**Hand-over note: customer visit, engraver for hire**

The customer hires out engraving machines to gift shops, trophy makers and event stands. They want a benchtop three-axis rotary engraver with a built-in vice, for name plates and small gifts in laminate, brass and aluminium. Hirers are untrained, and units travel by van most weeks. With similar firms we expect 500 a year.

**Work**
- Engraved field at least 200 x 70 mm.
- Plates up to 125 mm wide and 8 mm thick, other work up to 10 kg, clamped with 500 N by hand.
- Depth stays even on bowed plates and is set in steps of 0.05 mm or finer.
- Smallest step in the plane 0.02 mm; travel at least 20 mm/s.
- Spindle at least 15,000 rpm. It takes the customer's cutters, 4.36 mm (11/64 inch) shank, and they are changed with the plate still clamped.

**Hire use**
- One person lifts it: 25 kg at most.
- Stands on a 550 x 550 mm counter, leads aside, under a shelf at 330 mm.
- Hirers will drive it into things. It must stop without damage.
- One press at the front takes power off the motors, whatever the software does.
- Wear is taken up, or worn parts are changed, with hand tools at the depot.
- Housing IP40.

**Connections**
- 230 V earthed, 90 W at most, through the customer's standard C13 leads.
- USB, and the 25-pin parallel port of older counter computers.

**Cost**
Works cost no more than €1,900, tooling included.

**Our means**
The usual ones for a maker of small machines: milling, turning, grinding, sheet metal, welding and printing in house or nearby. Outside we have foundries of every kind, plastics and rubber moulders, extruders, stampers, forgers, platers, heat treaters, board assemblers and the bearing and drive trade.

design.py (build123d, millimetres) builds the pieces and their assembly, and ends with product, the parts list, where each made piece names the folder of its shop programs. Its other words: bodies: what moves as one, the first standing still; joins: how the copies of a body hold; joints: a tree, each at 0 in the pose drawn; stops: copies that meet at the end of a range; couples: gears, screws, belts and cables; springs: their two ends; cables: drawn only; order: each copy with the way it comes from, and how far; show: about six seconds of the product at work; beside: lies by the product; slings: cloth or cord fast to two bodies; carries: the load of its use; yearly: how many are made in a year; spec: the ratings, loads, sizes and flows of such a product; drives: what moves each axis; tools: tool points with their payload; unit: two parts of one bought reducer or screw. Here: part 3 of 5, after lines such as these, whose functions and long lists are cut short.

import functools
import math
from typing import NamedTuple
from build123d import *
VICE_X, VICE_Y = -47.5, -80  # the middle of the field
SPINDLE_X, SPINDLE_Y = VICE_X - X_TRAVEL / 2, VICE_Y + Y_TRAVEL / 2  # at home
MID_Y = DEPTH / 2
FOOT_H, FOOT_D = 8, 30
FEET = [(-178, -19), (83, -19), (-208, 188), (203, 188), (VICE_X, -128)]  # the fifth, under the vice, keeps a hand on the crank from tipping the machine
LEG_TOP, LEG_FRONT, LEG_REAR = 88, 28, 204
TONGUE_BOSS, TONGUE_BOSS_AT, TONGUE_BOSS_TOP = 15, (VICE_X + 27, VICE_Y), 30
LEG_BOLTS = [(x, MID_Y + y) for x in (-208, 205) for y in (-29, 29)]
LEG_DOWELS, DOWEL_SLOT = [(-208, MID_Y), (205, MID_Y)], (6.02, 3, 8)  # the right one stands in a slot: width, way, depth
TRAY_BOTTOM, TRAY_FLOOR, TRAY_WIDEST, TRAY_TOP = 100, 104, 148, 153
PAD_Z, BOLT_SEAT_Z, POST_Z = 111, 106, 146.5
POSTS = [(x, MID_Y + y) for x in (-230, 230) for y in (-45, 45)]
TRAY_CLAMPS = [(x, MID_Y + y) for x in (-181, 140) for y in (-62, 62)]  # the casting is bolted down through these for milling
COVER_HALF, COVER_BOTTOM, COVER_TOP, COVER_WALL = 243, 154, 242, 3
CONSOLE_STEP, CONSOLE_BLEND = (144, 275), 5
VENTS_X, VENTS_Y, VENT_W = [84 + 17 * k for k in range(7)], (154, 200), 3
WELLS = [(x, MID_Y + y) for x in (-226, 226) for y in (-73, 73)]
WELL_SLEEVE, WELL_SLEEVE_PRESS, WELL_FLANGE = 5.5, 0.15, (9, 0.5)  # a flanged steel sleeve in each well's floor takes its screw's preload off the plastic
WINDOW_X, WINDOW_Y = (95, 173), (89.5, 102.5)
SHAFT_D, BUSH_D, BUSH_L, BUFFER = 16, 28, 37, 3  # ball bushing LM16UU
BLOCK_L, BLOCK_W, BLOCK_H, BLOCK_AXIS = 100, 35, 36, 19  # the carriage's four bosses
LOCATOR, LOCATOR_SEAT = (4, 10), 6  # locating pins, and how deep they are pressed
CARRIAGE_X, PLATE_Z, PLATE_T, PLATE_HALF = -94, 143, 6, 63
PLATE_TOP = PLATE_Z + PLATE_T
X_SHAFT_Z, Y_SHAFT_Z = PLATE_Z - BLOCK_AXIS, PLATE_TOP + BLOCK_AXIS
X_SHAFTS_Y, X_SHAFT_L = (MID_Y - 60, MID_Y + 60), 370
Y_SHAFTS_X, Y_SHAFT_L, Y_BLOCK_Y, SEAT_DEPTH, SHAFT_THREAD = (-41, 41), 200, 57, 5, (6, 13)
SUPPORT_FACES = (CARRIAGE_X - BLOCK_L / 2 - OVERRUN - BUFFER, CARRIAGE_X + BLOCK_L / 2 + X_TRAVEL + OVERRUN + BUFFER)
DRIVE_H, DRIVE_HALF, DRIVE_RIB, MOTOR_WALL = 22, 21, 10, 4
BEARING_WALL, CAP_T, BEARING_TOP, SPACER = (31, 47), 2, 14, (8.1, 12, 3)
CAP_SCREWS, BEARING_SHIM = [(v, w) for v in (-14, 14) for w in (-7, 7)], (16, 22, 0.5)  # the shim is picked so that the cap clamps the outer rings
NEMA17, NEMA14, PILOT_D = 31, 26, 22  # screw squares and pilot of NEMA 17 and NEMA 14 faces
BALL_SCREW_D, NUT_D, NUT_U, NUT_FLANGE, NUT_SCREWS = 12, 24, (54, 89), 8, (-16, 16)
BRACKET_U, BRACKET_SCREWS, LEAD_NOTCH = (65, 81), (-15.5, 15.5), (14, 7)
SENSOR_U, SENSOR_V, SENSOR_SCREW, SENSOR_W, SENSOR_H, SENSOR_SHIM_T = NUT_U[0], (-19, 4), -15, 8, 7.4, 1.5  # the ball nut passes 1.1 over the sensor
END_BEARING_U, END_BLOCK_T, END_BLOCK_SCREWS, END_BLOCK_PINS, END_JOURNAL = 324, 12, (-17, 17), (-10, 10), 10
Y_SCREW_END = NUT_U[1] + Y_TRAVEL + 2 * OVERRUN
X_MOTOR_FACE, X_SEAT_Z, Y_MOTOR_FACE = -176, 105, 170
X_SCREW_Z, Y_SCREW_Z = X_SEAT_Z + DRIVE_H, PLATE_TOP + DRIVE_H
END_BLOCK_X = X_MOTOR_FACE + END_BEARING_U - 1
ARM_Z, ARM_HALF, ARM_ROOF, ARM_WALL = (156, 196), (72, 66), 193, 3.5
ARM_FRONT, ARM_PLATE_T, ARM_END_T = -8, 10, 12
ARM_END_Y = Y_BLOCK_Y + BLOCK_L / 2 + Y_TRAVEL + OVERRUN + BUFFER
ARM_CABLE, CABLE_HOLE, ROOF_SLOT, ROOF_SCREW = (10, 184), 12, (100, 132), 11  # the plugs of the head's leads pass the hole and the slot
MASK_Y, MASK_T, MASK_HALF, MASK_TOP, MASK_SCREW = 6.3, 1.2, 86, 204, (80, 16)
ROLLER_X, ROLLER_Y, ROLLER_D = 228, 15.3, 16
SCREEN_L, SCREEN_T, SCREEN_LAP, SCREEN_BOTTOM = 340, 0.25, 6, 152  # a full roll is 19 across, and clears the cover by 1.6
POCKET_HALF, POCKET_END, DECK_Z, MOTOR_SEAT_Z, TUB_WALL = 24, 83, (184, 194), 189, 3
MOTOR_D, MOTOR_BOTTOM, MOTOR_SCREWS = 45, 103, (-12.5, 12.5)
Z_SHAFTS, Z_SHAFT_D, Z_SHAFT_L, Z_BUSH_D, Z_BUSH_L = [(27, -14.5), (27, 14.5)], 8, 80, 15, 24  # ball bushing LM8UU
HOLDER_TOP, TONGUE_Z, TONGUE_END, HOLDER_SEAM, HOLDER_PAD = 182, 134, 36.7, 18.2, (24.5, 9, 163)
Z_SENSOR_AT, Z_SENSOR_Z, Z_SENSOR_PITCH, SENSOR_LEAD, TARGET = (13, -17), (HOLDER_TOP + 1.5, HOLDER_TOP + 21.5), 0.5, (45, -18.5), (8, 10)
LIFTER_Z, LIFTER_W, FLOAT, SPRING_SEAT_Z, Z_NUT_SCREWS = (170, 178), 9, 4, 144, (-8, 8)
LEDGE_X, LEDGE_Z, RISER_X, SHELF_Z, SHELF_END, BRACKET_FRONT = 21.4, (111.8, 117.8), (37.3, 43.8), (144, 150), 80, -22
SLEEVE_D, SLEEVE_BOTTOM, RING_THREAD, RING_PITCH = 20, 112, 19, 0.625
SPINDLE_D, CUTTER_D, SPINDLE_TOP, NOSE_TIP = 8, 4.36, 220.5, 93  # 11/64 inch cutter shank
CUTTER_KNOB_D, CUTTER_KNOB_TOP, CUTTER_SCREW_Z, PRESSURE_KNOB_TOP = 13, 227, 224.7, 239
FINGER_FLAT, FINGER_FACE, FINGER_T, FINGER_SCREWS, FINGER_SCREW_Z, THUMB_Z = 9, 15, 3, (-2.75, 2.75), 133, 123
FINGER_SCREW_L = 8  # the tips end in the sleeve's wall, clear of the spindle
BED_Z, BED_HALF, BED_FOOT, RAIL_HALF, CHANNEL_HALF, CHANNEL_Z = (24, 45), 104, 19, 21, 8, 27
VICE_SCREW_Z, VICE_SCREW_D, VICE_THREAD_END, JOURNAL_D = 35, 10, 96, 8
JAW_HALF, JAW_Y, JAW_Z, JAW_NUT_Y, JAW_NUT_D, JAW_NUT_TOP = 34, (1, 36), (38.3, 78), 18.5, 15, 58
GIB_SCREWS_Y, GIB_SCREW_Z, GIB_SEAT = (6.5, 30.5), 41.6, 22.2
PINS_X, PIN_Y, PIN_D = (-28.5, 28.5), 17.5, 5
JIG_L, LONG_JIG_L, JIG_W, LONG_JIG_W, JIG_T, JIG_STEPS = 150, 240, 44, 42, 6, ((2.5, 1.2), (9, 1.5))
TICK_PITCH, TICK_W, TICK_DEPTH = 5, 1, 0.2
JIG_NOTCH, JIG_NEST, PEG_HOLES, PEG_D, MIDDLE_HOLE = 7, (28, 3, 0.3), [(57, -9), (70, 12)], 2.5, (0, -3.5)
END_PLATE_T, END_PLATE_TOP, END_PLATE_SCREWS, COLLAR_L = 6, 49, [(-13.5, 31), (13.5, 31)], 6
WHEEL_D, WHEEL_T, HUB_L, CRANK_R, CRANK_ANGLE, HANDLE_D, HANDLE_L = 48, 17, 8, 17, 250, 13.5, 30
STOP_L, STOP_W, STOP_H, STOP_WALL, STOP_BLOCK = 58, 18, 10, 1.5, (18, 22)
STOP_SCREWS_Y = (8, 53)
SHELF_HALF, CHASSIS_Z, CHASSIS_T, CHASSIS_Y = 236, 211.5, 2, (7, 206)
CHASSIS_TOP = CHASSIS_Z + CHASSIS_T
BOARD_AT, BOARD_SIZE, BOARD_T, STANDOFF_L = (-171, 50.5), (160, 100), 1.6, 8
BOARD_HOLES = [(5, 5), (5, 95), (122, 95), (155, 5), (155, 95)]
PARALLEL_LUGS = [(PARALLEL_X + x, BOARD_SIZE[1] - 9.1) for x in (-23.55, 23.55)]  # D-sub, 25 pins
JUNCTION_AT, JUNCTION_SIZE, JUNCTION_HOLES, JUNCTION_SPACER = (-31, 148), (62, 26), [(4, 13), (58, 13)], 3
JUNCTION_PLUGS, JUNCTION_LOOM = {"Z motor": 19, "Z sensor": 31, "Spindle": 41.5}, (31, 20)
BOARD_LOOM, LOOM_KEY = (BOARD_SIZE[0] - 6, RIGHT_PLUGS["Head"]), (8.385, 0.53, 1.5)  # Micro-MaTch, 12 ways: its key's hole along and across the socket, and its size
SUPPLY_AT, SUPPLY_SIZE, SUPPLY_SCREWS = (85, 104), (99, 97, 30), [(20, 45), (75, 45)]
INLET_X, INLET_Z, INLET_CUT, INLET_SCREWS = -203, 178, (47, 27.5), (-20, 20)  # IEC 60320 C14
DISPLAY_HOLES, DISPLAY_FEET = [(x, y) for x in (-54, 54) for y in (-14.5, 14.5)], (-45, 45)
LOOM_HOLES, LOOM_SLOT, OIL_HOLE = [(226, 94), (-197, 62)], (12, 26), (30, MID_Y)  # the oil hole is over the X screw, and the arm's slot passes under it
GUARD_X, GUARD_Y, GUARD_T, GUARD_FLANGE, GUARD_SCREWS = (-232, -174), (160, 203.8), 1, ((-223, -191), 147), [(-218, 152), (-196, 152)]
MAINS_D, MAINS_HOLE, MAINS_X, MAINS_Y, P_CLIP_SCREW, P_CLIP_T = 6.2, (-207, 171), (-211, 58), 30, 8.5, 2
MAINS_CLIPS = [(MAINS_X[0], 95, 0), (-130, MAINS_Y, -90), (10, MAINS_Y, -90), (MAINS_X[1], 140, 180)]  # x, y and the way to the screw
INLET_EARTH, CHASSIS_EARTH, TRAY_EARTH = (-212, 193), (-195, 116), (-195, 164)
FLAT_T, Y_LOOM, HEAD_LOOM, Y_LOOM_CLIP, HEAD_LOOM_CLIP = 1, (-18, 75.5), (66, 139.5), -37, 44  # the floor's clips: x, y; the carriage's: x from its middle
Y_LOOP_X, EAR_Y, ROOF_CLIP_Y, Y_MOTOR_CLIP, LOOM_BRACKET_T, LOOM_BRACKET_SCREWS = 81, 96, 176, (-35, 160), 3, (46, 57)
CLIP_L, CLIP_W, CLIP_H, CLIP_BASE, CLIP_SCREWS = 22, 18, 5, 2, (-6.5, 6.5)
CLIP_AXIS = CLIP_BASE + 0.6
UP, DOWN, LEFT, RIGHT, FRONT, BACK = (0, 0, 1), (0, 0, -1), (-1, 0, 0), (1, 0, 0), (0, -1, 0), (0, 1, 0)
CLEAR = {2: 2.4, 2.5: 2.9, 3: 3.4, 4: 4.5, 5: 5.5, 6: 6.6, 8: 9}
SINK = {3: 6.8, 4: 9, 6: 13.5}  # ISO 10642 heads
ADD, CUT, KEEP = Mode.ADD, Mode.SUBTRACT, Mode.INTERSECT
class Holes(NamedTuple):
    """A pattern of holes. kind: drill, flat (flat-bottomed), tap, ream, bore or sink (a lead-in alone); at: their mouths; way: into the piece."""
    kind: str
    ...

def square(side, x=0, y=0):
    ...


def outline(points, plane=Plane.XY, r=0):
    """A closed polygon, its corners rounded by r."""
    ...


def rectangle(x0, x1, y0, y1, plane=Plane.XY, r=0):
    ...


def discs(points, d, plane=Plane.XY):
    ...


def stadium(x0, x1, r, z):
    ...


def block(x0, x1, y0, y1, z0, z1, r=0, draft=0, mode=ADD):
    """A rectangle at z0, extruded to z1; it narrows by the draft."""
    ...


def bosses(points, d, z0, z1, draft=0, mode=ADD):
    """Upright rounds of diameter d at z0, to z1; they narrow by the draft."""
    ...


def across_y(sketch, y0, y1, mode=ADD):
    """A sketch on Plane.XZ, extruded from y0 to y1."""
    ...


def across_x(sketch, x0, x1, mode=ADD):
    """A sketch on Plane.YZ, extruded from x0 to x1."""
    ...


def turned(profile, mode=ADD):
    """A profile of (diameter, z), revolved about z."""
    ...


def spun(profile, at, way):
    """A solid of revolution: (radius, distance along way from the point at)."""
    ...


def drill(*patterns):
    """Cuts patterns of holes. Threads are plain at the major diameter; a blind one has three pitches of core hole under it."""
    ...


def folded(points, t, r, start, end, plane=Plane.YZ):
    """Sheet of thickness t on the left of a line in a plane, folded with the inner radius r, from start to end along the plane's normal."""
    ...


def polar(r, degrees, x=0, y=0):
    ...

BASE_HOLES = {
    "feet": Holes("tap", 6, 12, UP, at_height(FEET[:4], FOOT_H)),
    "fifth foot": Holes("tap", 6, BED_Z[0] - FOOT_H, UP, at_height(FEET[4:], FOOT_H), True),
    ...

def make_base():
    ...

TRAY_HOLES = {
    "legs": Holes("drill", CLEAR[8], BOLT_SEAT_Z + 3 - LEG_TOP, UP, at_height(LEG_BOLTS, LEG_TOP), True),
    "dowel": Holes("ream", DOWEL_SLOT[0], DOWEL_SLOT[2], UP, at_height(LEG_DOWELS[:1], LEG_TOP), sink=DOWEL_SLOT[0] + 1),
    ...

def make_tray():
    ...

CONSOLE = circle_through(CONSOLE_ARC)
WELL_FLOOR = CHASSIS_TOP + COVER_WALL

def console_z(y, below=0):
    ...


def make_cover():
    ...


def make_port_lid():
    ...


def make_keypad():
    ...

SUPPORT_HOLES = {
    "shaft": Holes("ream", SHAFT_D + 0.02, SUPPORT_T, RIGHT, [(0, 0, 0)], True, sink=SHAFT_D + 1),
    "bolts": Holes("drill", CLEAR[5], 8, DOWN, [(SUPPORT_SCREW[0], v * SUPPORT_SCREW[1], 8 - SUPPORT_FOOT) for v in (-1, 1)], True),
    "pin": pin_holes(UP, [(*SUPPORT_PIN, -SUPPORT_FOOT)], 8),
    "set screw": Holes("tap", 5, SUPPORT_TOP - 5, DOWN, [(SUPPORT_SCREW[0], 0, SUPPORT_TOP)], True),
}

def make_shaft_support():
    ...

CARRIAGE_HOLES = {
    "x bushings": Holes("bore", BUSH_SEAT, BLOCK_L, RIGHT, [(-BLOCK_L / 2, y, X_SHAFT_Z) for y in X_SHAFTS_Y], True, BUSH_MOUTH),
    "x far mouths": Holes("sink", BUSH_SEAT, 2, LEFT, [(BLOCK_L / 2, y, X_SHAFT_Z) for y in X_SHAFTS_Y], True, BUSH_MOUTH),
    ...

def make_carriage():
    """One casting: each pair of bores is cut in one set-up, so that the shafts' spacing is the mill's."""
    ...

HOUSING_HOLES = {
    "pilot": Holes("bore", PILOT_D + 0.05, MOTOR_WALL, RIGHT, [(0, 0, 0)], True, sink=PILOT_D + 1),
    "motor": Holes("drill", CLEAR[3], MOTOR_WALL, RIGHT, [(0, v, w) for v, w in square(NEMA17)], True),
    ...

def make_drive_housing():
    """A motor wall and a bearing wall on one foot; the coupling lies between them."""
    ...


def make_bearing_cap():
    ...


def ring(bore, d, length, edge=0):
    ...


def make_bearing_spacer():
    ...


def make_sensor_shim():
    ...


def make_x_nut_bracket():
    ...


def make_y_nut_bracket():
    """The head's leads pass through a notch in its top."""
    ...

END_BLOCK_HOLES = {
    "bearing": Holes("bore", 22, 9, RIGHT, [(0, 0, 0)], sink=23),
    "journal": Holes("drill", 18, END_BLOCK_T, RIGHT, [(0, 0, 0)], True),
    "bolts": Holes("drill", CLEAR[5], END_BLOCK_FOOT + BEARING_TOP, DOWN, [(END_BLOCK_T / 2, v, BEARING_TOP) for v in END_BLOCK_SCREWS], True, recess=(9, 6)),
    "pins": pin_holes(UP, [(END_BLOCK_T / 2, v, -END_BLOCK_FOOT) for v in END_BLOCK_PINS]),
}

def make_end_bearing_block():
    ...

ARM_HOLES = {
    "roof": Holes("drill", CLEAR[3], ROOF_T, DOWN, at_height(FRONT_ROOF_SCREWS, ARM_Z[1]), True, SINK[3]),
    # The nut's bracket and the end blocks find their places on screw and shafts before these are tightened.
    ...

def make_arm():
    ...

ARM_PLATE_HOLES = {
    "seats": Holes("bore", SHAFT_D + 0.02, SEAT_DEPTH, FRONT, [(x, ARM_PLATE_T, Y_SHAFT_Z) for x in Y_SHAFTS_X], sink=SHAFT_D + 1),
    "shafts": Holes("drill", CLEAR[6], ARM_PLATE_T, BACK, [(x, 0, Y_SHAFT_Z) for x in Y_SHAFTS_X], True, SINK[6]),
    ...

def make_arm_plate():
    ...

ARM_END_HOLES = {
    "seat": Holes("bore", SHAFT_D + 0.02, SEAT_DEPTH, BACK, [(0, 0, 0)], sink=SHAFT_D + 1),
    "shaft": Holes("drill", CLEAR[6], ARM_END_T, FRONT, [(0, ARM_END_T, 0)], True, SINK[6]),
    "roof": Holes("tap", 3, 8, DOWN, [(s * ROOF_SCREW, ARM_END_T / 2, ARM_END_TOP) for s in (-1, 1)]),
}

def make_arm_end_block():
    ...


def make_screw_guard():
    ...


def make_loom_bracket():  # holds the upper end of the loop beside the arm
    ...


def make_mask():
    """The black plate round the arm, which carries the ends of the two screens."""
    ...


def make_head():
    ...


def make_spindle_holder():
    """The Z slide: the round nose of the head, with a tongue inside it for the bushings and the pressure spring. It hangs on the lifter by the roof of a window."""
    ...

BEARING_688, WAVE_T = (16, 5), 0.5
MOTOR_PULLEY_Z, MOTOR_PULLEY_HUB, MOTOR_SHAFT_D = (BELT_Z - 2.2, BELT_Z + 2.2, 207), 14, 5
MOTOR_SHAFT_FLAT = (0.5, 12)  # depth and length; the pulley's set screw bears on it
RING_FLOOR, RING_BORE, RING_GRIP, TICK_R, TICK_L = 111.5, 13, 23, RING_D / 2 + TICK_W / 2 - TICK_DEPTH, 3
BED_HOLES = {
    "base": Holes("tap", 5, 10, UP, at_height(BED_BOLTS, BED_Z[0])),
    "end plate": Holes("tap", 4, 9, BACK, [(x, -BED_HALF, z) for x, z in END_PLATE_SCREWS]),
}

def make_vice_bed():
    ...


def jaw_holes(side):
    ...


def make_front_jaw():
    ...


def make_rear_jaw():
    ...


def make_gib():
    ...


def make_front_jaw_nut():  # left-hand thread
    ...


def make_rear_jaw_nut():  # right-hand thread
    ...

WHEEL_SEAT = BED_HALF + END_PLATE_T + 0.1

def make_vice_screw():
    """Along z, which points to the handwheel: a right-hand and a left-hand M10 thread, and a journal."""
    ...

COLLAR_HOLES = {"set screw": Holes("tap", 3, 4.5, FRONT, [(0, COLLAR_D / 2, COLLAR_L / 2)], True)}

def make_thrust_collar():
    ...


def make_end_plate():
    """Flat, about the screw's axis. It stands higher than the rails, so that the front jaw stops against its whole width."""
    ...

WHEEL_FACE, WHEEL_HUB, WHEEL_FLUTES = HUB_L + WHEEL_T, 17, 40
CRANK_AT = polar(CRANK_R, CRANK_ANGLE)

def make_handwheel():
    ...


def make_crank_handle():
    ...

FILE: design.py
# ================================================================ jigs: y from the pins toward the wide step
def jig_holes(pegs=0, middle=False):
    """pegs: the end, -1 or 1, that has two small holes."""
    holes = {"pins": Holes("ream", PIN_D + 0.03, JIG_T, DOWN, [(x, 0, JIG_T) for x in PINS_X], True, PIN_D + 1),
             "lead-in": Holes("sink", PIN_D + 0.03, 1, UP, [(x, 0, 0) for x in PINS_X], True, PIN_D + 1.4)}
    if pegs:
        holes["pegs"] = Holes("drill", PEG_D, JIG_T, DOWN, [(pegs * x, y, JIG_T) for x, y in PEG_HOLES], True)
    if middle:
        holes["middle"] = Holes("drill", 4.5, JIG_T, DOWN, [(*MIDDLE_HOLE, JIG_T)], True)
    return holes


def jig_ticks(length, width, both=False):
    """The rule along the wide step, and with both along the narrow one too: x, y from, y to."""
    edges, count = [(width - PIN_Y - JIG_STEPS[1][0], 1), (JIG_STEPS[0][0] - PIN_Y, -1)], int(length / 2 / TICK_PITCH) - 1
    return [(k * TICK_PITCH, edge - side * (3.5 if k % 2 else 5.5), edge + side) for edge, side in edges[:1 + both] for k in range(-count, count + 1)]


def jig(length, width, holes, ticks=(), notched=False, nest=False):
    """nest: a shallow seat for a small tag in the middle of the wide step, its corners drilled clear."""
    near, far = -PIN_Y, width - PIN_Y
    (narrow, shallow), (wide, deep) = JIG_STEPS
    with BuildPart() as part:
        block(-length / 2, length / 2, near, far, 0, JIG_T)
        block(-length / 2, length / 2, near, near + narrow, JIG_T - shallow, JIG_T, mode=CUT)
        block(-length / 2, length / 2, far - wide, far, JIG_T - deep, JIG_T, mode=CUT)
        if notched:
            extrude(Rot(0, 0, 90) * stadium(near - 5, near + 6, JIG_NOTCH / 2, JIG_T - shallow), shallow, mode=CUT)
        if nest:
            span, corner, depth = JIG_NEST
            block(-span / 2, span / 2, far - wide, far, JIG_T - deep - depth, JIG_T, mode=CUT)
            for x in (corner - span, span - corner):
                extrude(Pos(x / 2, far - wide) * Rot(0, 0, 90) * stadium(0, corner, corner / 2, JIG_T - deep - depth), JIG_T, mode=CUT)
        if ticks:
            with BuildSketch(Plane.XY.offset(JIG_T)):
                for x, y0, y1 in ticks:
                    with Locations((x, (y0 + y1) / 2)):
                        SlotCenterToCenter(abs(y1 - y0), TICK_W, rotation=90)
            extrude(amount=-TICK_DEPTH, mode=CUT)
        drill(*holes.values())
    return part.part


JIGS = {
    "Jig": dict(length=JIG_L, width=JIG_W, holes=jig_holes(), nest=True),
    "Ruled jig": dict(length=JIG_L, width=JIG_W, holes=jig_holes(-1), ticks=jig_ticks(JIG_L, JIG_W, True), nest=True),
    "Drilled jig": dict(length=JIG_L, width=JIG_W, holes=jig_holes(middle=True), nest=True),
    "Notched jig": dict(length=JIG_L, width=JIG_W, holes=jig_holes(1), ticks=jig_ticks(JIG_L, JIG_W, True), notched=True),
    "Long jig": dict(length=LONG_JIG_L, width=LONG_JIG_W, holes=jig_holes(), ticks=jig_ticks(LONG_JIG_L, LONG_JIG_W), notched=True),
}


def make_jig():
    return jig(**JIGS["Jig"])


def make_ruled_jig():
    return jig(**JIGS["Ruled jig"])


def make_drilled_jig():
    return jig(**JIGS["Drilled jig"])


def make_notched_jig():
    return jig(**JIGS["Notched jig"])


def make_long_jig():
    return jig(**JIGS["Long jig"])


STOP_WINDOW, STOP_CORNER = (5.5, 4, 19), 1.8
STOP_SLIDER_HOLES = {
    "thumb screw": Holes("tap", 3, STOP_WALL, RIGHT, [(-STOP_W / 2, STOP_SCREWS_Y[0], STOP_H / 2)], True),
    "block": Holes("drill", CLEAR[3], STOP_W, RIGHT, [(-STOP_W / 2, STOP_SCREWS_Y[1], STOP_H / 2)], True),
}


def make_stop_slider():
    with BuildPart() as part:
        across_y(rectangle(-STOP_W / 2, STOP_W / 2, 0, STOP_H, Plane.XZ, STOP_CORNER), 0, STOP_L)
        across_y(rectangle(STOP_WALL - STOP_W / 2, STOP_W / 2 - STOP_WALL, STOP_WALL, STOP_H - STOP_WALL, Plane.XZ, STOP_CORNER - STOP_WALL), 0, STOP_L, CUT)
        block(-STOP_WINDOW[0], STOP_WINDOW[0], *STOP_WINDOW[1:], STOP_H / 2, STOP_H, 2.5, mode=CUT)
        drill(*STOP_SLIDER_HOLES.values())
    return part.part


STOP_BLOCK_HOLES = {"slider": Holes("tap", 3, 8, LEFT, [(0, 0, STOP_H / 2)])}
STOP_SLIT = (11, 12.5, 6)


def make_stop_block():
    side, high = STOP_BLOCK
    with BuildPart() as part:
        block(-side, 0, -side / 2, side / 2, 0, high)
        block(-side, 0, -side / 2, STOP_SLIT[2] - side / 2, *STOP_SLIT[:2], mode=CUT)
        drill(*STOP_BLOCK_HOLES.values())
    return part.part


# ================================================================ electrics
CLINCH_HOLE = {3: 4.2, 4: 5.4}
BOARD_POSTS = [(BOARD_AT[0] + x, BOARD_AT[1] + y) for x, y in BOARD_HOLES]
SUPPLY_POSTS = [(SUPPLY_AT[0] + x, SUPPLY_AT[1] + y) for x, y in SUPPLY_SCREWS]
ROLLERS = [(s * ROLLER_X, ROLLER_Y) for s in (-1, 1)]
GROMMET_HOLE, FLANGE_H, INLET_TAB = 14, 10, (INLET_X - 31, INLET_X + 31, INLET_Z - 25)
# The display lies parallel to the console's face, under its window.
DISPLAY_X, DISPLAY_Y = sum(WINDOW_X) / 2, sum(WINDOW_Y) / 2
DISPLAY_TILT = math.degrees(math.asin((CONSOLE[0] - DISPLAY_Y) / CONSOLE[2]))
DISPLAY_PLANE = Plane((DISPLAY_X, DISPLAY_Y, console_z(DISPLAY_Y))).rotated((DISPLAY_TILT, 0, 0)).offset(-14)
STAND_PLANE, STAND_HALF, STAND_REACH, STAND_FOOT = DISPLAY_PLANE.offset(-STANDOFF_L), 60, (-26, 21), 20
STAND_FOLD, STAND_END = (STAND_PLANE.from_local_coords((0, y, 0)) for y in STAND_REACH)
STAND_SCREWS = [(DISPLAY_X + x, STAND_FOLD.Y - STAND_FOOT + 7) for x in DISPLAY_FEET]
P_CLIP_SCREWS = [polar(P_CLIP_SCREW, way, x, y) for x, y, way in MAINS_CLIPS]
CHASSIS_HOLES = [(CLEAR[4], POSTS + ROLLERS), (CLINCH_HOLE[4], WELLS + [INLET_EARTH, CHASSIS_EARTH]), (CLINCH_HOLE[3], BOARD_POSTS + STAND_SCREWS + P_CLIP_SCREWS + GUARD_SCREWS),
                 (CLEAR[3], SUPPLY_POSTS), (GROMMET_HOLE, [MAINS_HOLE]), (10, [OIL_HOLE])]


def loom_slot(more, z0, z1, mode=ADD):
    """The oval of a loom's slot, grown by so much."""
    width, length = LOOM_SLOT
    return extrude(Rot(0, 0, 90) * stadium((width - length) / 2, (length - width) / 2, width / 2 + more, z0), z1 - z0, mode=mode)


def make_chassis():
    """The steel shelf over the axes: its back edge is folded down, with a tab for the mains inlet."""
    (front, rear), t = CHASSIS_Y, CHASSIS_T
    with BuildPart() as part:
        folded([(front, CHASSIS_Z), (rear - t, CHASSIS_Z), (rear - t, INLET_TAB[2])], t, t, -SHELF_HALF, SHELF_HALF)
        block(INLET_TAB[1], SHELF_HALF, rear - 5, rear + 1, INLET_TAB[2], CHASSIS_Z - FLANGE_H, mode=CUT)
        for d, points in CHASSIS_HOLES:
            bosses(points, d, CHASSIS_Z, CHASSIS_TOP, mode=CUT)
        add([Pos(x, y) * loom_slot(0, CHASSIS_Z, CHASSIS_TOP, Mode.PRIVATE) for x, y in LOOM_HOLES], mode=CUT)
        across_y(rectangle(INLET_X - INLET_CUT[0] / 2, INLET_X + INLET_CUT[0] / 2, INLET_Z - INLET_CUT[1] / 2, INLET_Z + INLET_CUT[1] / 2, Plane.XZ, 1), rear - 5, rear + 1, CUT)
        across_y(discs([(INLET_X, INLET_Z + z) for z in INLET_SCREWS], CLINCH_HOLE[3], Plane.XZ), rear - 5, rear + 1, CUT)
    return part.part


def make_inlet_guard():
    """Front, floor and two sides of the box round the mains' terminals; the chassis is its roof and its back."""
    (left, right), (front, back), t, low = GUARD_X, GUARD_Y, GUARD_T, INLET_TAB[2]
    with BuildPart() as part:
        folded([(GUARD_FLANGE[1], CHASSIS_Z - t), (front, CHASSIS_Z - t), (front, low + 2 * t)], t, t, *GUARD_FLANGE[0])
        folded([(front, low + 4 * t), (front, low), (back, low)], t, t, left + 2 * t, right - 2 * t)
        folded([(left, back), (left, front), (right, front), (right, back)], t, t, low + 2 * t, CHASSIS_Z - 2 * t, Plane.XY)
        bosses(GUARD_SCREWS, CLEAR[3], CHASSIS_Z - t, CHASSIS_Z, mode=CUT)
    return part.part


def make_display_stand():
    line = [(STAND_FOLD.Y - STAND_FOOT, CHASSIS_TOP), (STAND_FOLD.Y, CHASSIS_TOP), (STAND_FOLD.Y, STAND_FOLD.Z), (STAND_END.Y, STAND_END.Z)]
    with BuildPart() as part:
        folded(line, CHASSIS_T, CHASSIS_T, DISPLAY_X - STAND_HALF, DISPLAY_X + STAND_HALF)
        bosses(STAND_SCREWS, CLEAR[3], CHASSIS_TOP, CHASSIS_TOP + CHASSIS_T, mode=CUT)
        extrude(discs(DISPLAY_HOLES, CLINCH_HOLE[3], STAND_PLANE), CHASSIS_T, mode=CUT)
    return part.part


def make_controller_board():
    with BuildPart() as part:
        block(0, BOARD_SIZE[0], 0, BOARD_SIZE[1], 0, BOARD_T)
        bosses(BOARD_HOLES + PARALLEL_LUGS, 3.2, 0, BOARD_T, mode=CUT)
        bosses([(BOARD_LOOM[0] - LOOM_KEY[1], BOARD_LOOM[1] - LOOM_KEY[0])], LOOM_KEY[2], 0, BOARD_T, mode=CUT)
    return part.part


def make_junction_board():
    with BuildPart() as part:
        block(0, JUNCTION_SIZE[0], 0, JUNCTION_SIZE[1], 0, BOARD_T)
        bosses(JUNCTION_HOLES, 3.2, 0, BOARD_T, mode=CUT)
        bosses([(JUNCTION_LOOM[0] - LOOM_KEY[0], JUNCTION_LOOM[1] + LOOM_KEY[1])], LOOM_KEY[2], 0, BOARD_T, mode=CUT)
    return part.part


# ================================================================ bought parts
def hexagon(across, z0, z1, mode=ADD):
    with BuildSketch(Plane.XY.offset(z0)) as sketch:
        RegularPolygon(across / 2, 6, major_radius=False)
    extrude(sketch.sketch, z1 - z0, mode=mode)


KEY = {2: 1.5, 2.5: 2, 3: 2.5, 4: 3, 5: 4, 6: 5, 8: 6}


def cap_screw(d, length):  # ISO 4762
    head = {2: 3.8, 2.5: 4.5, 3: 5.5, 4: 7, 5: 8.5, 6: 10, 8: 13}[d]
    with BuildPart() as part:
        turned([(0, -length), (d, -length), (d, 0), (head, 0), (head, 0.9 * d), (head - 0.2 * d, d), (0, d)])
        hexagon(KEY[d], 0.45 * d, d, CUT)
    return part.part


def sunk_screw(d, length):  # ISO 10642
    head = 2.24 * d
    with BuildPart() as part:
        turned([(0, -length), (d, -length), (d, (d - head) / 2), (head, 0), (0, 0)])
        hexagon({3: 2, 4: 2.5, 6: 4}[d], -0.44 * d, 0, CUT)
    return part.part


def button_screw(d, length):  # ISO 7380
    head, high = 1.9 * d, 0.55 * d
    with BuildPart() as part:
        turned([(0, -length), (d, -length), (d, 0), (head, 0), (head, 0.15 * high), (0.85 * head, 0.5 * high), (0.45 * head, high), (0, high)])
        hexagon({2.5: 1.5, 3: 2, 4: 2.5}[d], 0.3 * high, high, CUT)
    return part.part


LOCK_WASHER = {3: (7, 0.6), 4: (9, 1)}  # DIN 6908: diameter, and thickness when pressed flat


def washer_screw(screw, d, length):  # DIN 6900-5
    """A screw with a captive conical lock washer, for joints that are too thin to stretch it; the washer bears on z = 0."""
    across, t = LOCK_WASHER[d]
    with BuildPart() as part:
        bosses([(0, 0)], across, 0, t)
        with Locations((0, 0, t)):
            add(screw(d, length))
    return part.part


def set_screw(d, length):  # ISO 4026
    with BuildPart() as part:
        turned([(0, -length), (0.76 * d, -length), (d, 0.12 * d - length), (d, 0), (0, 0)])
        hexagon(d / 2, -length / 2, 0, CUT)
    return part.part


def nut(d, across, high):
    with BuildPart() as part:
        hexagon(across, 0, high)
        bosses([(0, 0)], d, 0, high, mode=CUT)
    return part.part


def dowel(d, length):  # ISO 2338
    with BuildPart() as part:
        turned([(0, 0), (d - 1, 0), (d, 0.5), (d, length - 0.5), (d - 1, length), (0, length)])
    return part.part


def make_y_shaft():
    with BuildPart() as part:
        add(dowel(SHAFT_D, Y_SHAFT_L))
        drill(Holes("tap", *SHAFT_THREAD, UP, [(0, 0, 0)]), Holes("tap", *SHAFT_THREAD, DOWN, [(0, 0, Y_SHAFT_L)]))
    return part.part


def o_ring(bore, cord):
    with BuildPart() as part:
        Torus((bore + cord) / 2, cord / 2)
    return part.part


def clinch_nut(d):
    body, high = {3: (6.3, 1.5), 4: (7.9, 2)}[d]
    with BuildPart() as part:
        turned([(d, -0.9), (CLINCH_HOLE[d], -0.9), (CLINCH_HOLE[d], 0), (body, 0), (body, high), (d, high)])
    return part.part

def make_cover_sleeve():
    bore, d, (flange, t), top = CLEAR[4], WELL_SLEEVE + WELL_SLEEVE_PRESS, WELL_FLANGE, WELL_FLOOR - CHASSIS_TOP
    with BuildPart() as part:
        turned([(bore, 0), (flange, 0), (flange, t), (d, t), (d, top - 0.2), (d - 0.4, top), (bore, top)])
    return part.part


def make_thumb_screw():  # DIN 653 M3 x 7
    with BuildPart() as part:
        turned([(0, -7), (3, -7), (3, 0), (8, 0), (9, 0.5), (9, 2.5), (8, 3), (0, 3)])
    return part.part


def make_finger_screw():  # ISO 1207 M2.5 x 8
    with BuildPart() as part:
        turned([(0, -FINGER_SCREW_L), (2.5, -FINGER_SCREW_L), (2.5, 0), (4.5, 0), (4.5, 1.5), (3.9, 1.8), (0, 1.8)])
        block(-3, 3, -0.35, 0.35, 1, 1.8, mode=CUT)
    return part.part


def make_foot():
    with BuildPart() as part:
        turned([(0, 0), (FOOT_D - 3, 0), (FOOT_D, 1.5), (FOOT_D, FOOT_H), (6, FOOT_H), (6, FOOT_H + 10), (0, FOOT_H + 10)])
    return part.part


POST_L = CHASSIS_Z - POST_Z


def make_post():
    with BuildPart() as part:
        hexagon(8, 0, POST_L)
        bosses([(0, 0)], 4, -8, 0)
        bosses([(0, 0)], 4, POST_L - 10, POST_L, mode=CUT)
    return part.part


def stepper(side, length, screws):
    """A stepper's case, its face on z = 0 and its body below."""
    with BuildPart() as part:
        block(-side / 2, side / 2, -side / 2, side / 2, -length, 0)
        chamfer(part.edges().filter_by(Axis.Z), side / 10)
        bosses([(0, 0)], PILOT_D, 0, 2)
        bosses(square(screws), 3, -4.5, 0, mode=CUT)
        bosses([(0, 0)], 5.1, -length + 3, 2, mode=CUT)
    return part.part


def make_stepper():
    return stepper(42.3, 38, NEMA17)


def make_stepper_shaft():
    with BuildPart() as part:
        bosses([(0, 0)], 5, -34.9, 14.5)
    return part.part


def make_z_stepper():
    return stepper(35.2, 26, NEMA14)


Z_SCREW_L = HOLDER_TOP - SHELF_Z[0]


def make_z_lead_screw():
    with BuildPart() as part:
        turned([(0, -22.9), (5, -22.9), (5, 2.2), (8, 2.2), (8, Z_SCREW_L - 1), (6, Z_SCREW_L), (0, Z_SCREW_L)])
    return part.part


def make_z_nut():
    with BuildPart() as part:
        turned([(8.1, -5), (10.2, -5), (10.2, -3.5), (22, -3.5), (22, 0), (10.2, 0), (10.2, 10), (8.1, 10)])
        block(-5.25, 5.25, -12, 12, -5, 10, mode=KEEP)
        bosses([(0, v) for v in Z_NUT_SCREWS], 3, -3.5, 0, mode=CUT)
    return part.part


SCREW_START, LOCK_THREAD_U, COUPLING_U = 15, (24.5, 32), (5, 24.3)


def ball_screw(end, journal):
    """Rolled 12 x 5, its ends machined by the supplier; along z from the motor's face."""
    far = [(8, end), (8, end + journal), (0, end + journal)] if journal else [(0, end)]
    with BuildPart() as part:
        turned([(0, SCREW_START), (5, SCREW_START), (5, LOCK_THREAD_U[0]), (8, LOCK_THREAD_U[0]), (8, BEARING_WALL[1]), (BALL_SCREW_D, BEARING_WALL[1]), (BALL_SCREW_D, end), *far])
    return part.part


def make_x_ball_screw():
    return ball_screw(END_BEARING_U, END_JOURNAL)


def make_y_ball_screw():
    return ball_screw(Y_SCREW_END, 0)


def make_ball_nut():
    with BuildPart() as part:
        bosses([(0, 0)], 40, NUT_U[1] - NUT_FLANGE, NUT_U[1])
        block(-15, 15, -21, 21, 0, NUT_U[1], mode=KEEP)
        bosses([(0, 0)], NUT_D, *NUT_U)
        bosses([(0, 0)], BALL_SCREW_D + 0.1, *NUT_U, mode=CUT)
        bosses([(0, v) for v in NUT_SCREWS], CLEAR[4], NUT_U[1] - NUT_FLANGE, NUT_U[1], mode=CUT)
    return part.part


def make_coupling():
    with BuildPart() as part:
        add(ring(5, 18, COUPLING_U[1] - COUPLING_U[0], 0.5))
        for z in (7, 9.3, 11.6):
            turned([(12, z), (18, z), (18, z + 0.7), (12, z + 0.7)], CUT)
    return part.part


def make_home_sensor():
    """Looks up at the steel body of the ball nut, which comes over its middle at home, 2 before the buffer."""
    with BuildPart() as part:
        block(-SENSOR_W / 2, SENSOR_W / 2, *SENSOR_V, 0, SENSOR_H, 0.5)
        bosses([(0, SENSOR_SCREW)], 3.1, 0, SENSOR_H, mode=CUT)
    return part.part


def make_z_sensor():
    """Looks down at a steel pin in the spindle holder, whose height no setting of the pressure knob changes; its thread sets the gap at which it trips."""
    with BuildPart() as part:
        bosses([(0, 0)], 5, *Z_SENSOR_Z)
    return part.part


def make_spindle_motor():
    with BuildPart() as part:
        bosses([(0, 0)], MOTOR_D, MOTOR_BOTTOM, MOTOR_SEAT_Z)
        fillet(part.edges().group_by(Axis.Z)[0], 2)
        bosses([(0, 0)], 15, MOTOR_SEAT_Z, MOTOR_SEAT_Z + 3)
        bosses([(0, v) for v in MOTOR_SCREWS], 3, MOTOR_SEAT_Z - 6, MOTOR_SEAT_Z, mode=CUT)
        bosses([(0, 0)], MOTOR_SHAFT_D + 0.1, MOTOR_BOTTOM + 10, MOTOR_SEAT_Z + 3, mode=CUT)
    return part.part


def make_spindle_motor_shaft():
    r, top, (depth, length) = MOTOR_SHAFT_D / 2, MOTOR_PULLEY_Z[2], MOTOR_SHAFT_FLAT
    with BuildPart() as part:
        bosses([(0, 0)], MOTOR_SHAFT_D, MOTOR_BOTTOM + 10.1, top)
        block(-r - 1, depth - r, -r, r, top - length, top, mode=CUT)
    return part.part


def make_cutter():
    tip = NOSE_TIP - 0.3
    with BuildPart() as part:
        turned([(0, tip), (0.3, tip), (CUTTER_D, tip + 6), (CUTTER_D, CUTTER_KNOB_TOP - 0.5), (0, CUTTER_KNOB_TOP - 0.5)])
        block(-3, 3, -3, 0, tip, tip + 8, mode=CUT)  # ground to half, which makes the cutting edge
    return part.part


def make_screen_roller():
    with BuildPart() as part:
        turned([(0, SCREEN_BOTTOM - 1), (ROLLER_D, SCREEN_BOTTOM - 1), (ROLLER_D, MASK_TOP + 1), (10, MASK_TOP + 1), (10, CHASSIS_Z), (4, CHASSIS_Z), (4, CHASSIS_Z - 9), (0, CHASSIS_Z - 9)])
    return part.part


def screen(side):
    """The black blind, from its spring roller to the mask; what isn't paid out at home lies on the roll."""
    x, edge, end = side * ROLLER_X, CARRIAGE_X + side * MASK_HALF, CARRIAGE_X + side * (MASK_HALF - SCREEN_LAP)
    roll = math.sqrt(ROLLER_D ** 2 / 4 + (SCREEN_L - abs(x - end)) * SCREEN_T / math.pi)
    back = [(x, ROLLER_Y - roll + SCREEN_T + 0.05), (edge, MASK_Y), (end, MASK_Y)]
    with BuildPart() as part:
        bosses([(x, ROLLER_Y)], 2 * roll, SCREEN_BOTTOM, MASK_TOP)
        extrude(outline(back + [(a, b - SCREEN_T) for a, b in back[::-1]], Plane.XY.offset(SCREEN_BOTTOM)), MASK_TOP - SCREEN_BOTTOM, dir=UP)
        bosses([(x, ROLLER_Y)], ROLLER_D, SCREEN_BOTTOM, MASK_TOP, mode=CUT)
    return part.part


def make_power_supply():
    (w, d, h) = SUPPLY_SIZE
    with BuildPart() as part:
        block(0, w, 0, d, 0, h)
        block(0, 14, 3, d - 3, 16, h, mode=CUT)  # terminal strip
        bosses(SUPPLY_SCREWS, 3, 0, 5, mode=CUT)
    return part.part


def make_mains_inlet():
    """Socket, fuse drawer and rocker switch; the panel's face is z = 0."""
    w, h = INLET_CUT[0] / 2 - 0.2, INLET_CUT[1] / 2 - 0.2
    with BuildPart() as part:
        block(-w, w, -h, h, -27, 0, 1)
        block(-25, 25, -24, 24, 0, 2, 4)
        block(-22, -2, -12, 12, -15, 2, 3, mode=CUT)
        block(11, 21, -8, 8, 2, 3.5, 1)
        bosses([(0, y) for y in INLET_SCREWS], CLEAR[3], 0, 2, mode=CUT)
    return part.part


def make_display():
    with BuildPart() as part:
        block(-58, 58, -18.5, 18.5, 0, 1.6)
        block(-47, 47, -12, 12, 1.6, 10)
        bosses(DISPLAY_HOLES, 3.2, 0, 1.6, mode=CUT)
    return part.part


WASHER_T, LUG_T, LUG_L = 0.6, 0.8, 14


def make_earth_lug():
    with BuildPart() as part:
        extrude(stadium(0, LUG_L - 6, 4, 0), LUG_T)
        block(LUG_L - 7, LUG_L, -2.4, 2.4, 0, 4, 0.5)
        bosses([(0, 0)], 4.3, 0, LUG_T, mode=CUT)
    return part.part


def make_grommet():
    t = CHASSIS_T
    with BuildPart() as part:
        turned([(10, -1.5), (18, -1.5), (18, 0), (GROMMET_HOLE, 0), (GROMMET_HOLE, t), (18, t), (18, t + 1.5), (10, t + 1.5)])
    return part.part


def make_loom_grommet():
    t = CHASSIS_T
    with BuildPart() as part:
        loom_slot(0, 0, t)
        loom_slot(2, -1.5, 0)
        loom_slot(2, t, t + 1.5)
        loom_slot(-2, -1.5, t + 1.5, CUT)
    return part.part


CLIP_HOLES = Holes("drill", CLEAR[3], CLIP_BASE, DOWN, [(s, 0, CLIP_BASE) for s in CLIP_SCREWS], True, SINK[3])


def make_cable_bush():  # slit, so that it goes round the leads once their plugs have passed the hole
    bore, flange = CABLE_HOLE - 2, CABLE_HOLE + 2.5
    with BuildPart() as part:
        turned([(bore, -1), (flange, -1), (flange, 0), (CABLE_HOLE, 0), (CABLE_HOLE, ARM_PLATE_T - 0.4), (CABLE_HOLE - 0.8, ARM_PLATE_T), (bore, ARM_PLATE_T)])
    return part.part


def make_hole_plug():  # closes a clamping hole in the tray's floor, from inside
    d, t = CLEAR[6], TRAY_FLOOR - TRAY_BOTTOM
    with BuildPart() as part:
        turned([(0, -t), (d - 0.6, -t), (d, 0.3 - t), (d, 0), (d + 3, 0), (d + 3, 1), (0, 1)])
    return part.part


def make_cable_clip():
    """A flat cable lies along x over the two screws, under a bar that snaps shut."""
    with BuildPart() as part:
        block(-CLIP_L / 2, CLIP_L / 2, -CLIP_W / 2, CLIP_W / 2, 0, CLIP_BASE)
        block(-2.5, 2.5, -CLIP_W / 2, CLIP_W / 2, CLIP_BASE, CLIP_H)
        block(-2.5, 2.5, 1 - CLIP_W / 2, CLIP_W / 2 - 1, CLIP_BASE, 2 * CLIP_AXIS - CLIP_BASE, mode=CUT)
        drill(CLIP_HOLES)
    return part.part


P_CLIP_AXIS = MAINS_D / 2 + 1.1


def make_p_clip():
    """The cable lies along y; the screw is on +x."""
    with BuildPart() as part:
        across_y(discs([(0, P_CLIP_AXIS)], 2 * P_CLIP_AXIS, Plane.XZ), -4.5, 4.5)
        block(0, P_CLIP_SCREW + 4, -4.5, 4.5, 0, P_CLIP_T)
        across_y(discs([(0, P_CLIP_AXIS)], MAINS_D + 0.2, Plane.XZ), -4.5, 4.5, CUT)
        bosses([(P_CLIP_SCREW, 0)], CLEAR[3], 0, P_CLIP_T, mode=CUT)
    return part.part


def make_vent_mesh():  # keeps wire and chips off the supply's terminals
    roof = CONSOLE_STEP[1] - COVER_WALL
    with BuildPart() as part:
        block(VENTS_X[0] - 6, VENTS_X[-1] + 6, VENTS_Y[0] - 4, VENTS_Y[1] + 2, roof - 0.4, roof)
    return part.part


def lead_plug(width, high, length, nose):
    """A moulded plug that lies on the bench; its lead leaves at the origin, and it points along x."""
    with BuildPart() as part:
        add(spun([(0, 0), (4.5, 0), (6, 24), (0, 24)], (0, 0, high / 2), RIGHT))
        across_x(rectangle(-width / 2, width / 2, 0, high, Plane.YZ, high / 4), 22, 22 + length)
        across_x(rectangle(-nose[0] / 2, nose[0] / 2, (high - nose[1]) / 2, (high + nose[1]) / 2, Plane.YZ, 2.5), 22 + length, 22 + length + nose[2])
    return part.part


def make_cord_connector():  # IEC 60320 C13
    return lead_plug(30, 22, 24, (23, 15.5, 18))


def make_data_plug():  # D-sub, 25 pins
    return lead_plug(42, 14, 30, (37, 8, 6))


def make_mains_plug():  # CEE 7/7
    with BuildPart() as part:
        add(spun([(0, 0), (4.5, 0), (6, 22), (14, 30), (18, 42), (18, 60), (0, 60)], (0, 0, 18), RIGHT))
        across_x(discs([(y, 18) for y in (-9.5, 9.5)], 4.8, Plane.YZ), 60, 79)
    return part.part


# ================================================================ places
def along(at, way):
    """Puts a piece's z axis along a way."""
    return Plane(at, z_dir=way).location


def screwed(holes, place=Location(), proud=0):
    """A screw in each hole of a pattern, its head bearing so far before the mouth."""
    return [place * along(Vector(p) - Vector(holes.way) * proud, -Vector(holes.way)) for p in holes.at]


def pinned(holes, place=Location()):
    """A locating pin on the floor of each seat of a pattern."""
    return screwed(holes, place, -LOCATOR_SEAT)


def copies(name, first, last=None):
    """Copies 1 to first, or first to last."""
    return [f"{name}-{k}" for k in (range(first, last + 1) if last else range(1, first + 1))]


def one(*names):
    return [f"{name}-1" for name in names]


VICE, HEAD = Pos(VICE_X, VICE_Y), Pos(SPINDLE_X, SPINDLE_Y)
CARRIAGE, ARM = Pos(CARRIAGE_X), Pos(CARRIAGE_X, ARM_FRONT)
JUNCTION, LOOM_BRACKET = ARM * Pos(*JUNCTION_AT, ARM_Z[1] + JUNCTION_SPACER), ARM * Pos(0, ROOF_CLIP_Y, ARM_Z[1])
DRIVES = [Pos(X_MOTOR_FACE, MID_Y, X_SCREW_Z), Pos(CARRIAGE_X, Y_MOTOR_FACE, Y_SCREW_Z) * Rot(0, 0, -90)]
END_BLOCK = Pos(END_BLOCK_X, MID_Y, X_SCREW_Z)
BLOCKS = [Pos(CARRIAGE_X, y, X_SHAFT_Z) for y in X_SHAFTS_Y] + [Pos(CARRIAGE_X + x, Y_BLOCK_Y, Y_SHAFT_Z) * Rot(0, 0, 90) for x in Y_SHAFTS_X]
SUPPORTS = [Pos(x, y, X_SHAFT_Z) * Rot(0, 0, turn) for x, turn in zip(SUPPORT_FACES, (180, 0)) for y in X_SHAFTS_Y]
ARM_ENDS = [Pos(CARRIAGE_X + x, ARM_END_Y, Y_SHAFT_Z) for x in Y_SHAFTS_X]
VICE_AXIS = VICE * Pos(0, 0, VICE_SCREW_Z) * Rot(90, 0, 0)
WHEEL = VICE_AXIS * Pos(0, 0, WHEEL_SEAT)
COLLAR = VICE_AXIS * Pos(0, 0, BED_HALF - COLLAR_L)
INLET = Pos(INLET_X, CHASSIS_Y[1], INLET_Z) * Rot(-90, 0, 0)
EARTHS = [Pos(*TRAY_EARTH, PAD_Z) * Rot(0, 0, -90), *(Pos(*at, CHASSIS_Z) * Rot(0, 0, turn) * Rot(180, 0, 0) for at, turn in ((CHASSIS_EARTH, 90), (INLET_EARTH, 0)))]
STOP = Pos(-1, -224) * Rot(0, 0, -14)
SPARES = [Pos(x, y) * Rot(0, 0, turn) for x, y, turn in ((50.5, -196, 91), (97, -194, 90), (-184, -182, 87), (-140, -178, -90))]

CORD_ENDS = [Pos(-325, 112) * Rot(0, 0, -158), Pos(-352, 168) * Rot(0, 0, -28)]
DATA_ENDS = [Pos(-292, 118) * Rot(0, 0, -82), Pos(-372, 205) * Rot(0, 0, -4)]


def u(distance):
    """Along a drive, with a round piece's axis laid along it."""
    return Pos(distance, 0, 0) * Rot(0, 90, 0)


SCREW_BEARINGS = [d * u(BEARING_WALL[1] - k) for d in DRIVES for k in (14, 7)]
SENSORS = [d * Pos(SENSOR_U, 0, -DRIVE_H) for d in DRIVES]
UNDER, ACROSS = Rot(180, 0, 0), Rot(0, 0, 90)
CLIPS = [*(Pos(x, y, TRAY_FLOOR) for x, y in (Y_LOOM, HEAD_LOOM)),
         CARRIAGE * Pos(Y_LOOM_CLIP, Y_LOOM[1], PLATE_Z) * UNDER, CARRIAGE * Pos(HEAD_LOOM_CLIP, HEAD_LOOM[1], PLATE_Z) * UNDER,
         CARRIAGE * Pos(*Y_MOTOR_CLIP, PLATE_TOP) * ACROSS, CARRIAGE * Pos(Y_LOOP_X, EAR_Y, PLATE_TOP) * ACROSS, LOOM_BRACKET * Pos(Y_LOOP_X, 0, LOOM_BRACKET_T) * ACROSS]
BEARINGS_688 = [HEAD * Pos(0, 0, z) for z in (SLEEVE_BOTTOM, HOLDER_TOP - BEARING_688[1])]

if __name__ == "__main__":
    housing, cap, shaft_y, long_jig, p_clip = make_drive_housing(), make_bearing_cap(), make_y_shaft(), make_long_jig(), make_p_clip()
    support, end_block, gib, sensor_shim, clip = make_shaft_support(), make_arm_end_block(), make_gib(), make_sensor_shim(), make_cable_clip()
    cap_screw, sunk_screw, button_screw, set_screw = map(functools.cache, (cap_screw, sunk_screw, button_screw, set_screw))
    ring, nut, dowel, o_ring, clinch_nut, washer_screw = map(functools.cache, (ring, nut, dowel, o_ring, clinch_nut, washer_screw))
    assembly = Compound(children=[
        make_base(),  # Base-1
        *[Pos(x, y) * make_foot() for x, y in FEET],  # Foot
        Pos(*TONGUE_BOSS_AT, TONGUE_BOSS_TOP) * cap_screw(6, 12),  # Tongue screw-1
        *[Pos(x, y, LEG_TOP - 9) * dowel(6, 16) for x, y in LEG_DOWELS],  # Leg dowel
        make_tray(),  # Tray-1
        *[Pos(x, y, BOLT_SEAT_Z) * cap_screw(8, 35) for x, y in LEG_BOLTS],  # Leg bolt
        *[Pos(x, y, TRAY_FLOOR) * make_hole_plug() for x, y in TRAY_CLAMPS[:2]],  # Hole plug
        make_cover(),  # Cover-1
        make_keypad(),  # Keypad-1
        make_vent_mesh(),  # Vent mesh-1
        make_port_lid(),  # Port lid-1
        *[Pos(x, y, CHASSIS_TOP) * make_cover_sleeve() for x, y in WELLS],  # Cover sleeve
        *[Pos(x, y, WELL_FLOOR) * cap_screw(4, 8) for x, y in WELLS],  # Cover screw

        VICE * make_vice_bed(),  # Vice bed-1
        *[p * cap_screw(5, 12) for p in screwed(BASE_HOLES["bed"], proud=-BASE_HOLES["bed"].recess[1])],  # Bed bolt
        VICE_AXIS * make_vice_screw(),  # Vice screw-1
        VICE * Pos(0, -JAW_NUT_Y, VICE_SCREW_Z) * make_front_jaw_nut(),  # Front jaw nut-1
        VICE * Pos(0, JAW_NUT_Y, VICE_SCREW_Z) * make_rear_jaw_nut(),  # Rear jaw nut-1
        VICE * make_front_jaw(),  # Front jaw-1
        VICE * make_rear_jaw(),  # Rear jaw-1
        *[VICE * Pos(0, y) * gib for y in (-sum(JAW_Y), 0)],  # Gib
        *[p * set_screw(4, 16) for s in (-1, 1) for p in screwed(jaw_holes(s)["gib"], VICE, 16 + GIB_SEAT - JAW_HALF)],  # Gib screw
        *[p * nut(4, 7, 3.2) for s in (-1, 1) for p in screwed(jaw_holes(s)["gib"], VICE)],  # Gib nut
        *[VICE * Pos(x, s * PIN_Y, JAW_Z[1] - 10.5) * dowel(PIN_D, 16) for s in (-1, 1) for x in PINS_X],  # Jaw pin
        COLLAR * make_thrust_collar(),  # Thrust collar-1
        *[p * set_screw(3, 3) for p in screwed(COLLAR_HOLES["set screw"], COLLAR)],  # Collar screw
        VICE_AXIS * Pos(0, 0, BED_HALF) * make_end_plate(),  # End plate-1
        *[p * button_screw(4, 12) for p in screwed(BED_HOLES["end plate"], VICE, END_PLATE_T)],  # End plate screw
        WHEEL * make_handwheel(),  # Handwheel-1
        WHEEL * along((0, -8, HUB_L / 2), BACK) * ring(1.8, 3.04, 16, 0.3),  # Handwheel pin-1
        WHEEL * Pos(*CRANK_AT, WHEEL_FACE) * make_crank_handle(),  # Crank handle-1
        VICE * Pos(0, PIN_Y, JAW_Z[1]) * make_jig(),  # Jig-1
        VICE * Pos(0, -PIN_Y, JAW_Z[1]) * Rot(0, 0, 180) * make_ruled_jig(),  # Ruled jig-1
        SPARES[0] * make_notched_jig(),  # Notched jig-1
        SPARES[1] * make_drilled_jig(),  # Drilled jig-1
        *[p * long_jig for p in SPARES[2:]],  # Long jig
        STOP * make_stop_slider(),  # Stop slider-1
        STOP * Pos(-STOP_W / 2, STOP_SCREWS_Y[1]) * make_stop_block(),  # Stop block-1
        STOP * along((STOP_WALL - STOP_W / 2, STOP_SCREWS_Y[1], STOP_H / 2), RIGHT) * ring(3.2, 6, STOP_W - 2 * STOP_WALL),  # Stop spacer-1
        STOP * along((STOP_W / 2, STOP_SCREWS_Y[1], STOP_H / 2), RIGHT) * button_screw(3, 25),  # Stop block screw-1
        *[p * make_thumb_screw() for p in screwed(STOP_SLIDER_HOLES["thumb screw"], STOP, 4)],  # Thumb screw
        HEAD * along((0, -RING_GRIP / 2 - 7, THUMB_Z), FRONT) * make_thumb_screw(),  # Thumb screw-2

        *[along((sum(SUPPORT_FACES) / 2 - X_SHAFT_L / 2, y, X_SHAFT_Z), RIGHT) * dowel(SHAFT_D, X_SHAFT_L) for y in X_SHAFTS_Y],  # X shaft
        *[p * support for p in SUPPORTS],  # Shaft support
        *[p * cap_screw(5, 16) for s in SUPPORTS for p in screwed(SUPPORT_HOLES["bolts"], s)],  # Support bolt
        *[p * set_screw(5, 6) for s in SUPPORTS for p in screwed(SUPPORT_HOLES["set screw"], s, -1)],  # Support screw
        *[p * dowel(*LOCATOR) for p in pinned(TRAY_HOLES["support pins"]) + [q for d in DRIVES for q in pinned(HOUSING_HOLES["pins"], d)] + pinned(ARM_PLATE_HOLES["pins"], ARM)],  # Locating pin
        *[p * dowel(*LOCATOR) for p in pinned(TRAY_HOLES["end block pins"])],  # Locating pin
        *[p * u(-BUFFER / 2) * o_ring(SHAFT_D, BUFFER) for p in SUPPORTS],  # Buffer
        *[along((CARRIAGE_X + x, y, Y_SHAFT_Z), BACK) * o_ring(SHAFT_D, BUFFER) for y in (ARM_FRONT + ARM_PLATE_T + BUFFER / 2, ARM_END_Y - BUFFER / 2) for x in Y_SHAFTS_X],  # Buffer
        CARRIAGE * make_carriage(),  # Carriage-1
        *[p * u(x) * ring(SHAFT_D, BUSH_D, BUSH_L, 0.5) for p in BLOCKS for x in (-BLOCK_L / 2, BLOCK_L / 2 - BUSH_L)],  # Ball bushing
        *[p * button_screw(4, 10) for p in screwed(CARRIAGE_HOLES["x nut"], CARRIAGE, -CARRIAGE_HOLES["x nut"].recess[1])],  # Carriage screw

        *[d * housing for d in DRIVES],  # Drive housing
        *[p * washer_screw(cap_screw, 4, 10) for d in DRIVES for p in screwed(HOUSING_HOLES["foot"], d)],  # Housing screw
        *[d * u(0) * make_stepper() for d in DRIVES],  # Stepper
        *[d * u(0) * make_stepper_shaft() for d in DRIVES],  # Stepper shaft
        *[d * along((MOTOR_WALL, v, w), RIGHT) * cap_screw(3, 8) for d in DRIVES for v, w in square(NEMA17)],  # Stepper screw
        *[d * u(COUPLING_U[0]) * make_coupling() for d in DRIVES],  # Coupling
        *[d * u(BEARING_WALL[1] - 21) * nut(8, 13, 4) for d in DRIVES],  # Lock nut
        *[d * u(BEARING_WALL[1] - 17) * make_bearing_spacer() for d in DRIVES],  # Bearing spacer
        *[d * u(BEARING_WALL[1] - 14 - BEARING_SHIM[2]) * ring(*BEARING_SHIM) for d in DRIVES],  # Bearing shim
        *[p * ring(8, 12.5, 7) for p in SCREW_BEARINGS],  # Screw bearing inner
        *[p * ring(12.6, 22, 7, 0.3) for p in SCREW_BEARINGS],  # Screw bearing outer
        DRIVES[0] * u(END_BEARING_U) * ring(8, 12.5, 7),  # End bearing inner-1
        DRIVES[0] * u(END_BEARING_U) * ring(12.6, 22, 7, 0.3),  # End bearing outer-1
        *[d * u(BEARING_WALL[1]) * Rot(0, 0, 90) * cap for d in DRIVES],  # Bearing cap
        *[p * button_screw(3, 8) for d in DRIVES for p in screwed(HOUSING_HOLES["cap"], d, CAP_T)],  # Cap screw
        DRIVES[0] * u(0) * make_x_ball_screw(),  # X ball screw-1
        DRIVES[1] * u(0) * make_y_ball_screw(),  # Y ball screw-1
        DRIVES[0] * u(0) * make_ball_nut(),  # X ball nut-1
        DRIVES[1] * u(0) * make_ball_nut(),  # Y ball nut-1
        DRIVES[0] * Pos(BRACKET_U[0]) * make_x_nut_bracket(),  # X nut bracket-1
        DRIVES[1] * Pos(BRACKET_U[0]) * make_y_nut_bracket(),  # Y nut bracket-1
        *[d * along((NUT_U[1], v, 0), RIGHT) * cap_screw(4, 16) for d in DRIVES for v in NUT_SCREWS],  # Nut screw
        END_BLOCK * make_end_bearing_block(),  # End bearing block-1
        *[p * cap_screw(5, 35) for p in screwed(END_BLOCK_HOLES["bolts"], END_BLOCK, -6)],  # End block bolt
        *[p * sensor_shim for p in SENSORS],  # Sensor shim
        *[p * Pos(0, 0, SENSOR_SHIM_T) * make_home_sensor() for p in SENSORS],  # Home sensor
        *[p * Pos(0, SENSOR_SCREW, SENSOR_SHIM_T + SENSOR_H) * cap_screw(3, 12) for p in SENSORS],  # Sensor screw

        ARM * make_arm(),  # Arm-1
        ARM * make_arm_plate(),  # Arm plate-1
        *[along((CARRIAGE_X + x, ARM_END_Y + SEAT_DEPTH, Y_SHAFT_Z), FRONT) * shaft_y for x in Y_SHAFTS_X],  # Y shaft
        *[p * end_block for p in ARM_ENDS],  # Arm end block
        *[p * sunk_screw(6, 16) for p in screwed(ARM_PLATE_HOLES["shafts"], ARM) + [q for e in ARM_ENDS for q in screwed(ARM_END_HOLES["shaft"], e)]],  # Shaft screw
        *[p * sunk_screw(3, 10) for p in screwed(ARM_HOLES["roof"], ARM)],  # Roof screw
        *[p * button_screw(3, 10) for p in screwed(ARM_HOLES["blocks"], ARM)],  # Arm screw
        *[p * cap_screw(5, 12) for p in screwed(ARM_PLATE_HOLES["head"], ARM, -5)],  # Head bolt
        ARM * along((0, 0, Y_SCREW_Z), BACK) * make_screw_guard(),  # Screw guard-1
        ARM * along((ARM_CABLE[0], ARM_PLATE_T, ARM_CABLE[1]), FRONT) * make_cable_bush(),  # Cable bush-1
        LOOM_BRACKET * make_loom_bracket(),  # Loom bracket-1
        *[p * button_screw(3, 6) for p in screwed(ARM_HOLES["loom bracket"], ARM, LOOM_BRACKET_T)],  # Loom bracket screw
        JUNCTION * make_junction_board(),  # Junction board-1
        *[p * ring(3.2, 6, JUNCTION_SPACER) for p in screwed(ARM_HOLES["junction"], ARM)],  # Junction spacer
        *[p * button_screw(3, 8) for p in screwed(ARM_HOLES["junction"], ARM, JUNCTION_SPACER + BOARD_T)],  # Junction screw

        CARRIAGE * make_mask(),  # Mask-1
        *[p * button_screw(3, 6) for p in screwed(CARRIAGE_HOLES["mask"], CARRIAGE, MASK_T)],  # Mask screw
        Pos(*ROLLERS[0]) * make_screen_roller(),  # Left screen roller-1
        Pos(*ROLLERS[1]) * make_screen_roller(),  # Right screen roller-1
        screen(-1),  # Left screen-1
        screen(1),  # Right screen-1

        HEAD * make_head(),  # Head-1
        HEAD * make_spindle_holder(),  # Spindle holder-1
        *[HEAD * Pos(x, y, LEDGE_Z[0]) * dowel(Z_SHAFT_D, Z_SHAFT_L) for x, y in Z_SHAFTS],  # Z shaft
        *[HEAD * Pos(x, y, z) * ring(Z_SHAFT_D, Z_BUSH_D, Z_BUSH_L, 0.3) for z in (TONGUE_Z, HOLDER_TOP - Z_BUSH_L) for x, y in Z_SHAFTS],  # Z bushing
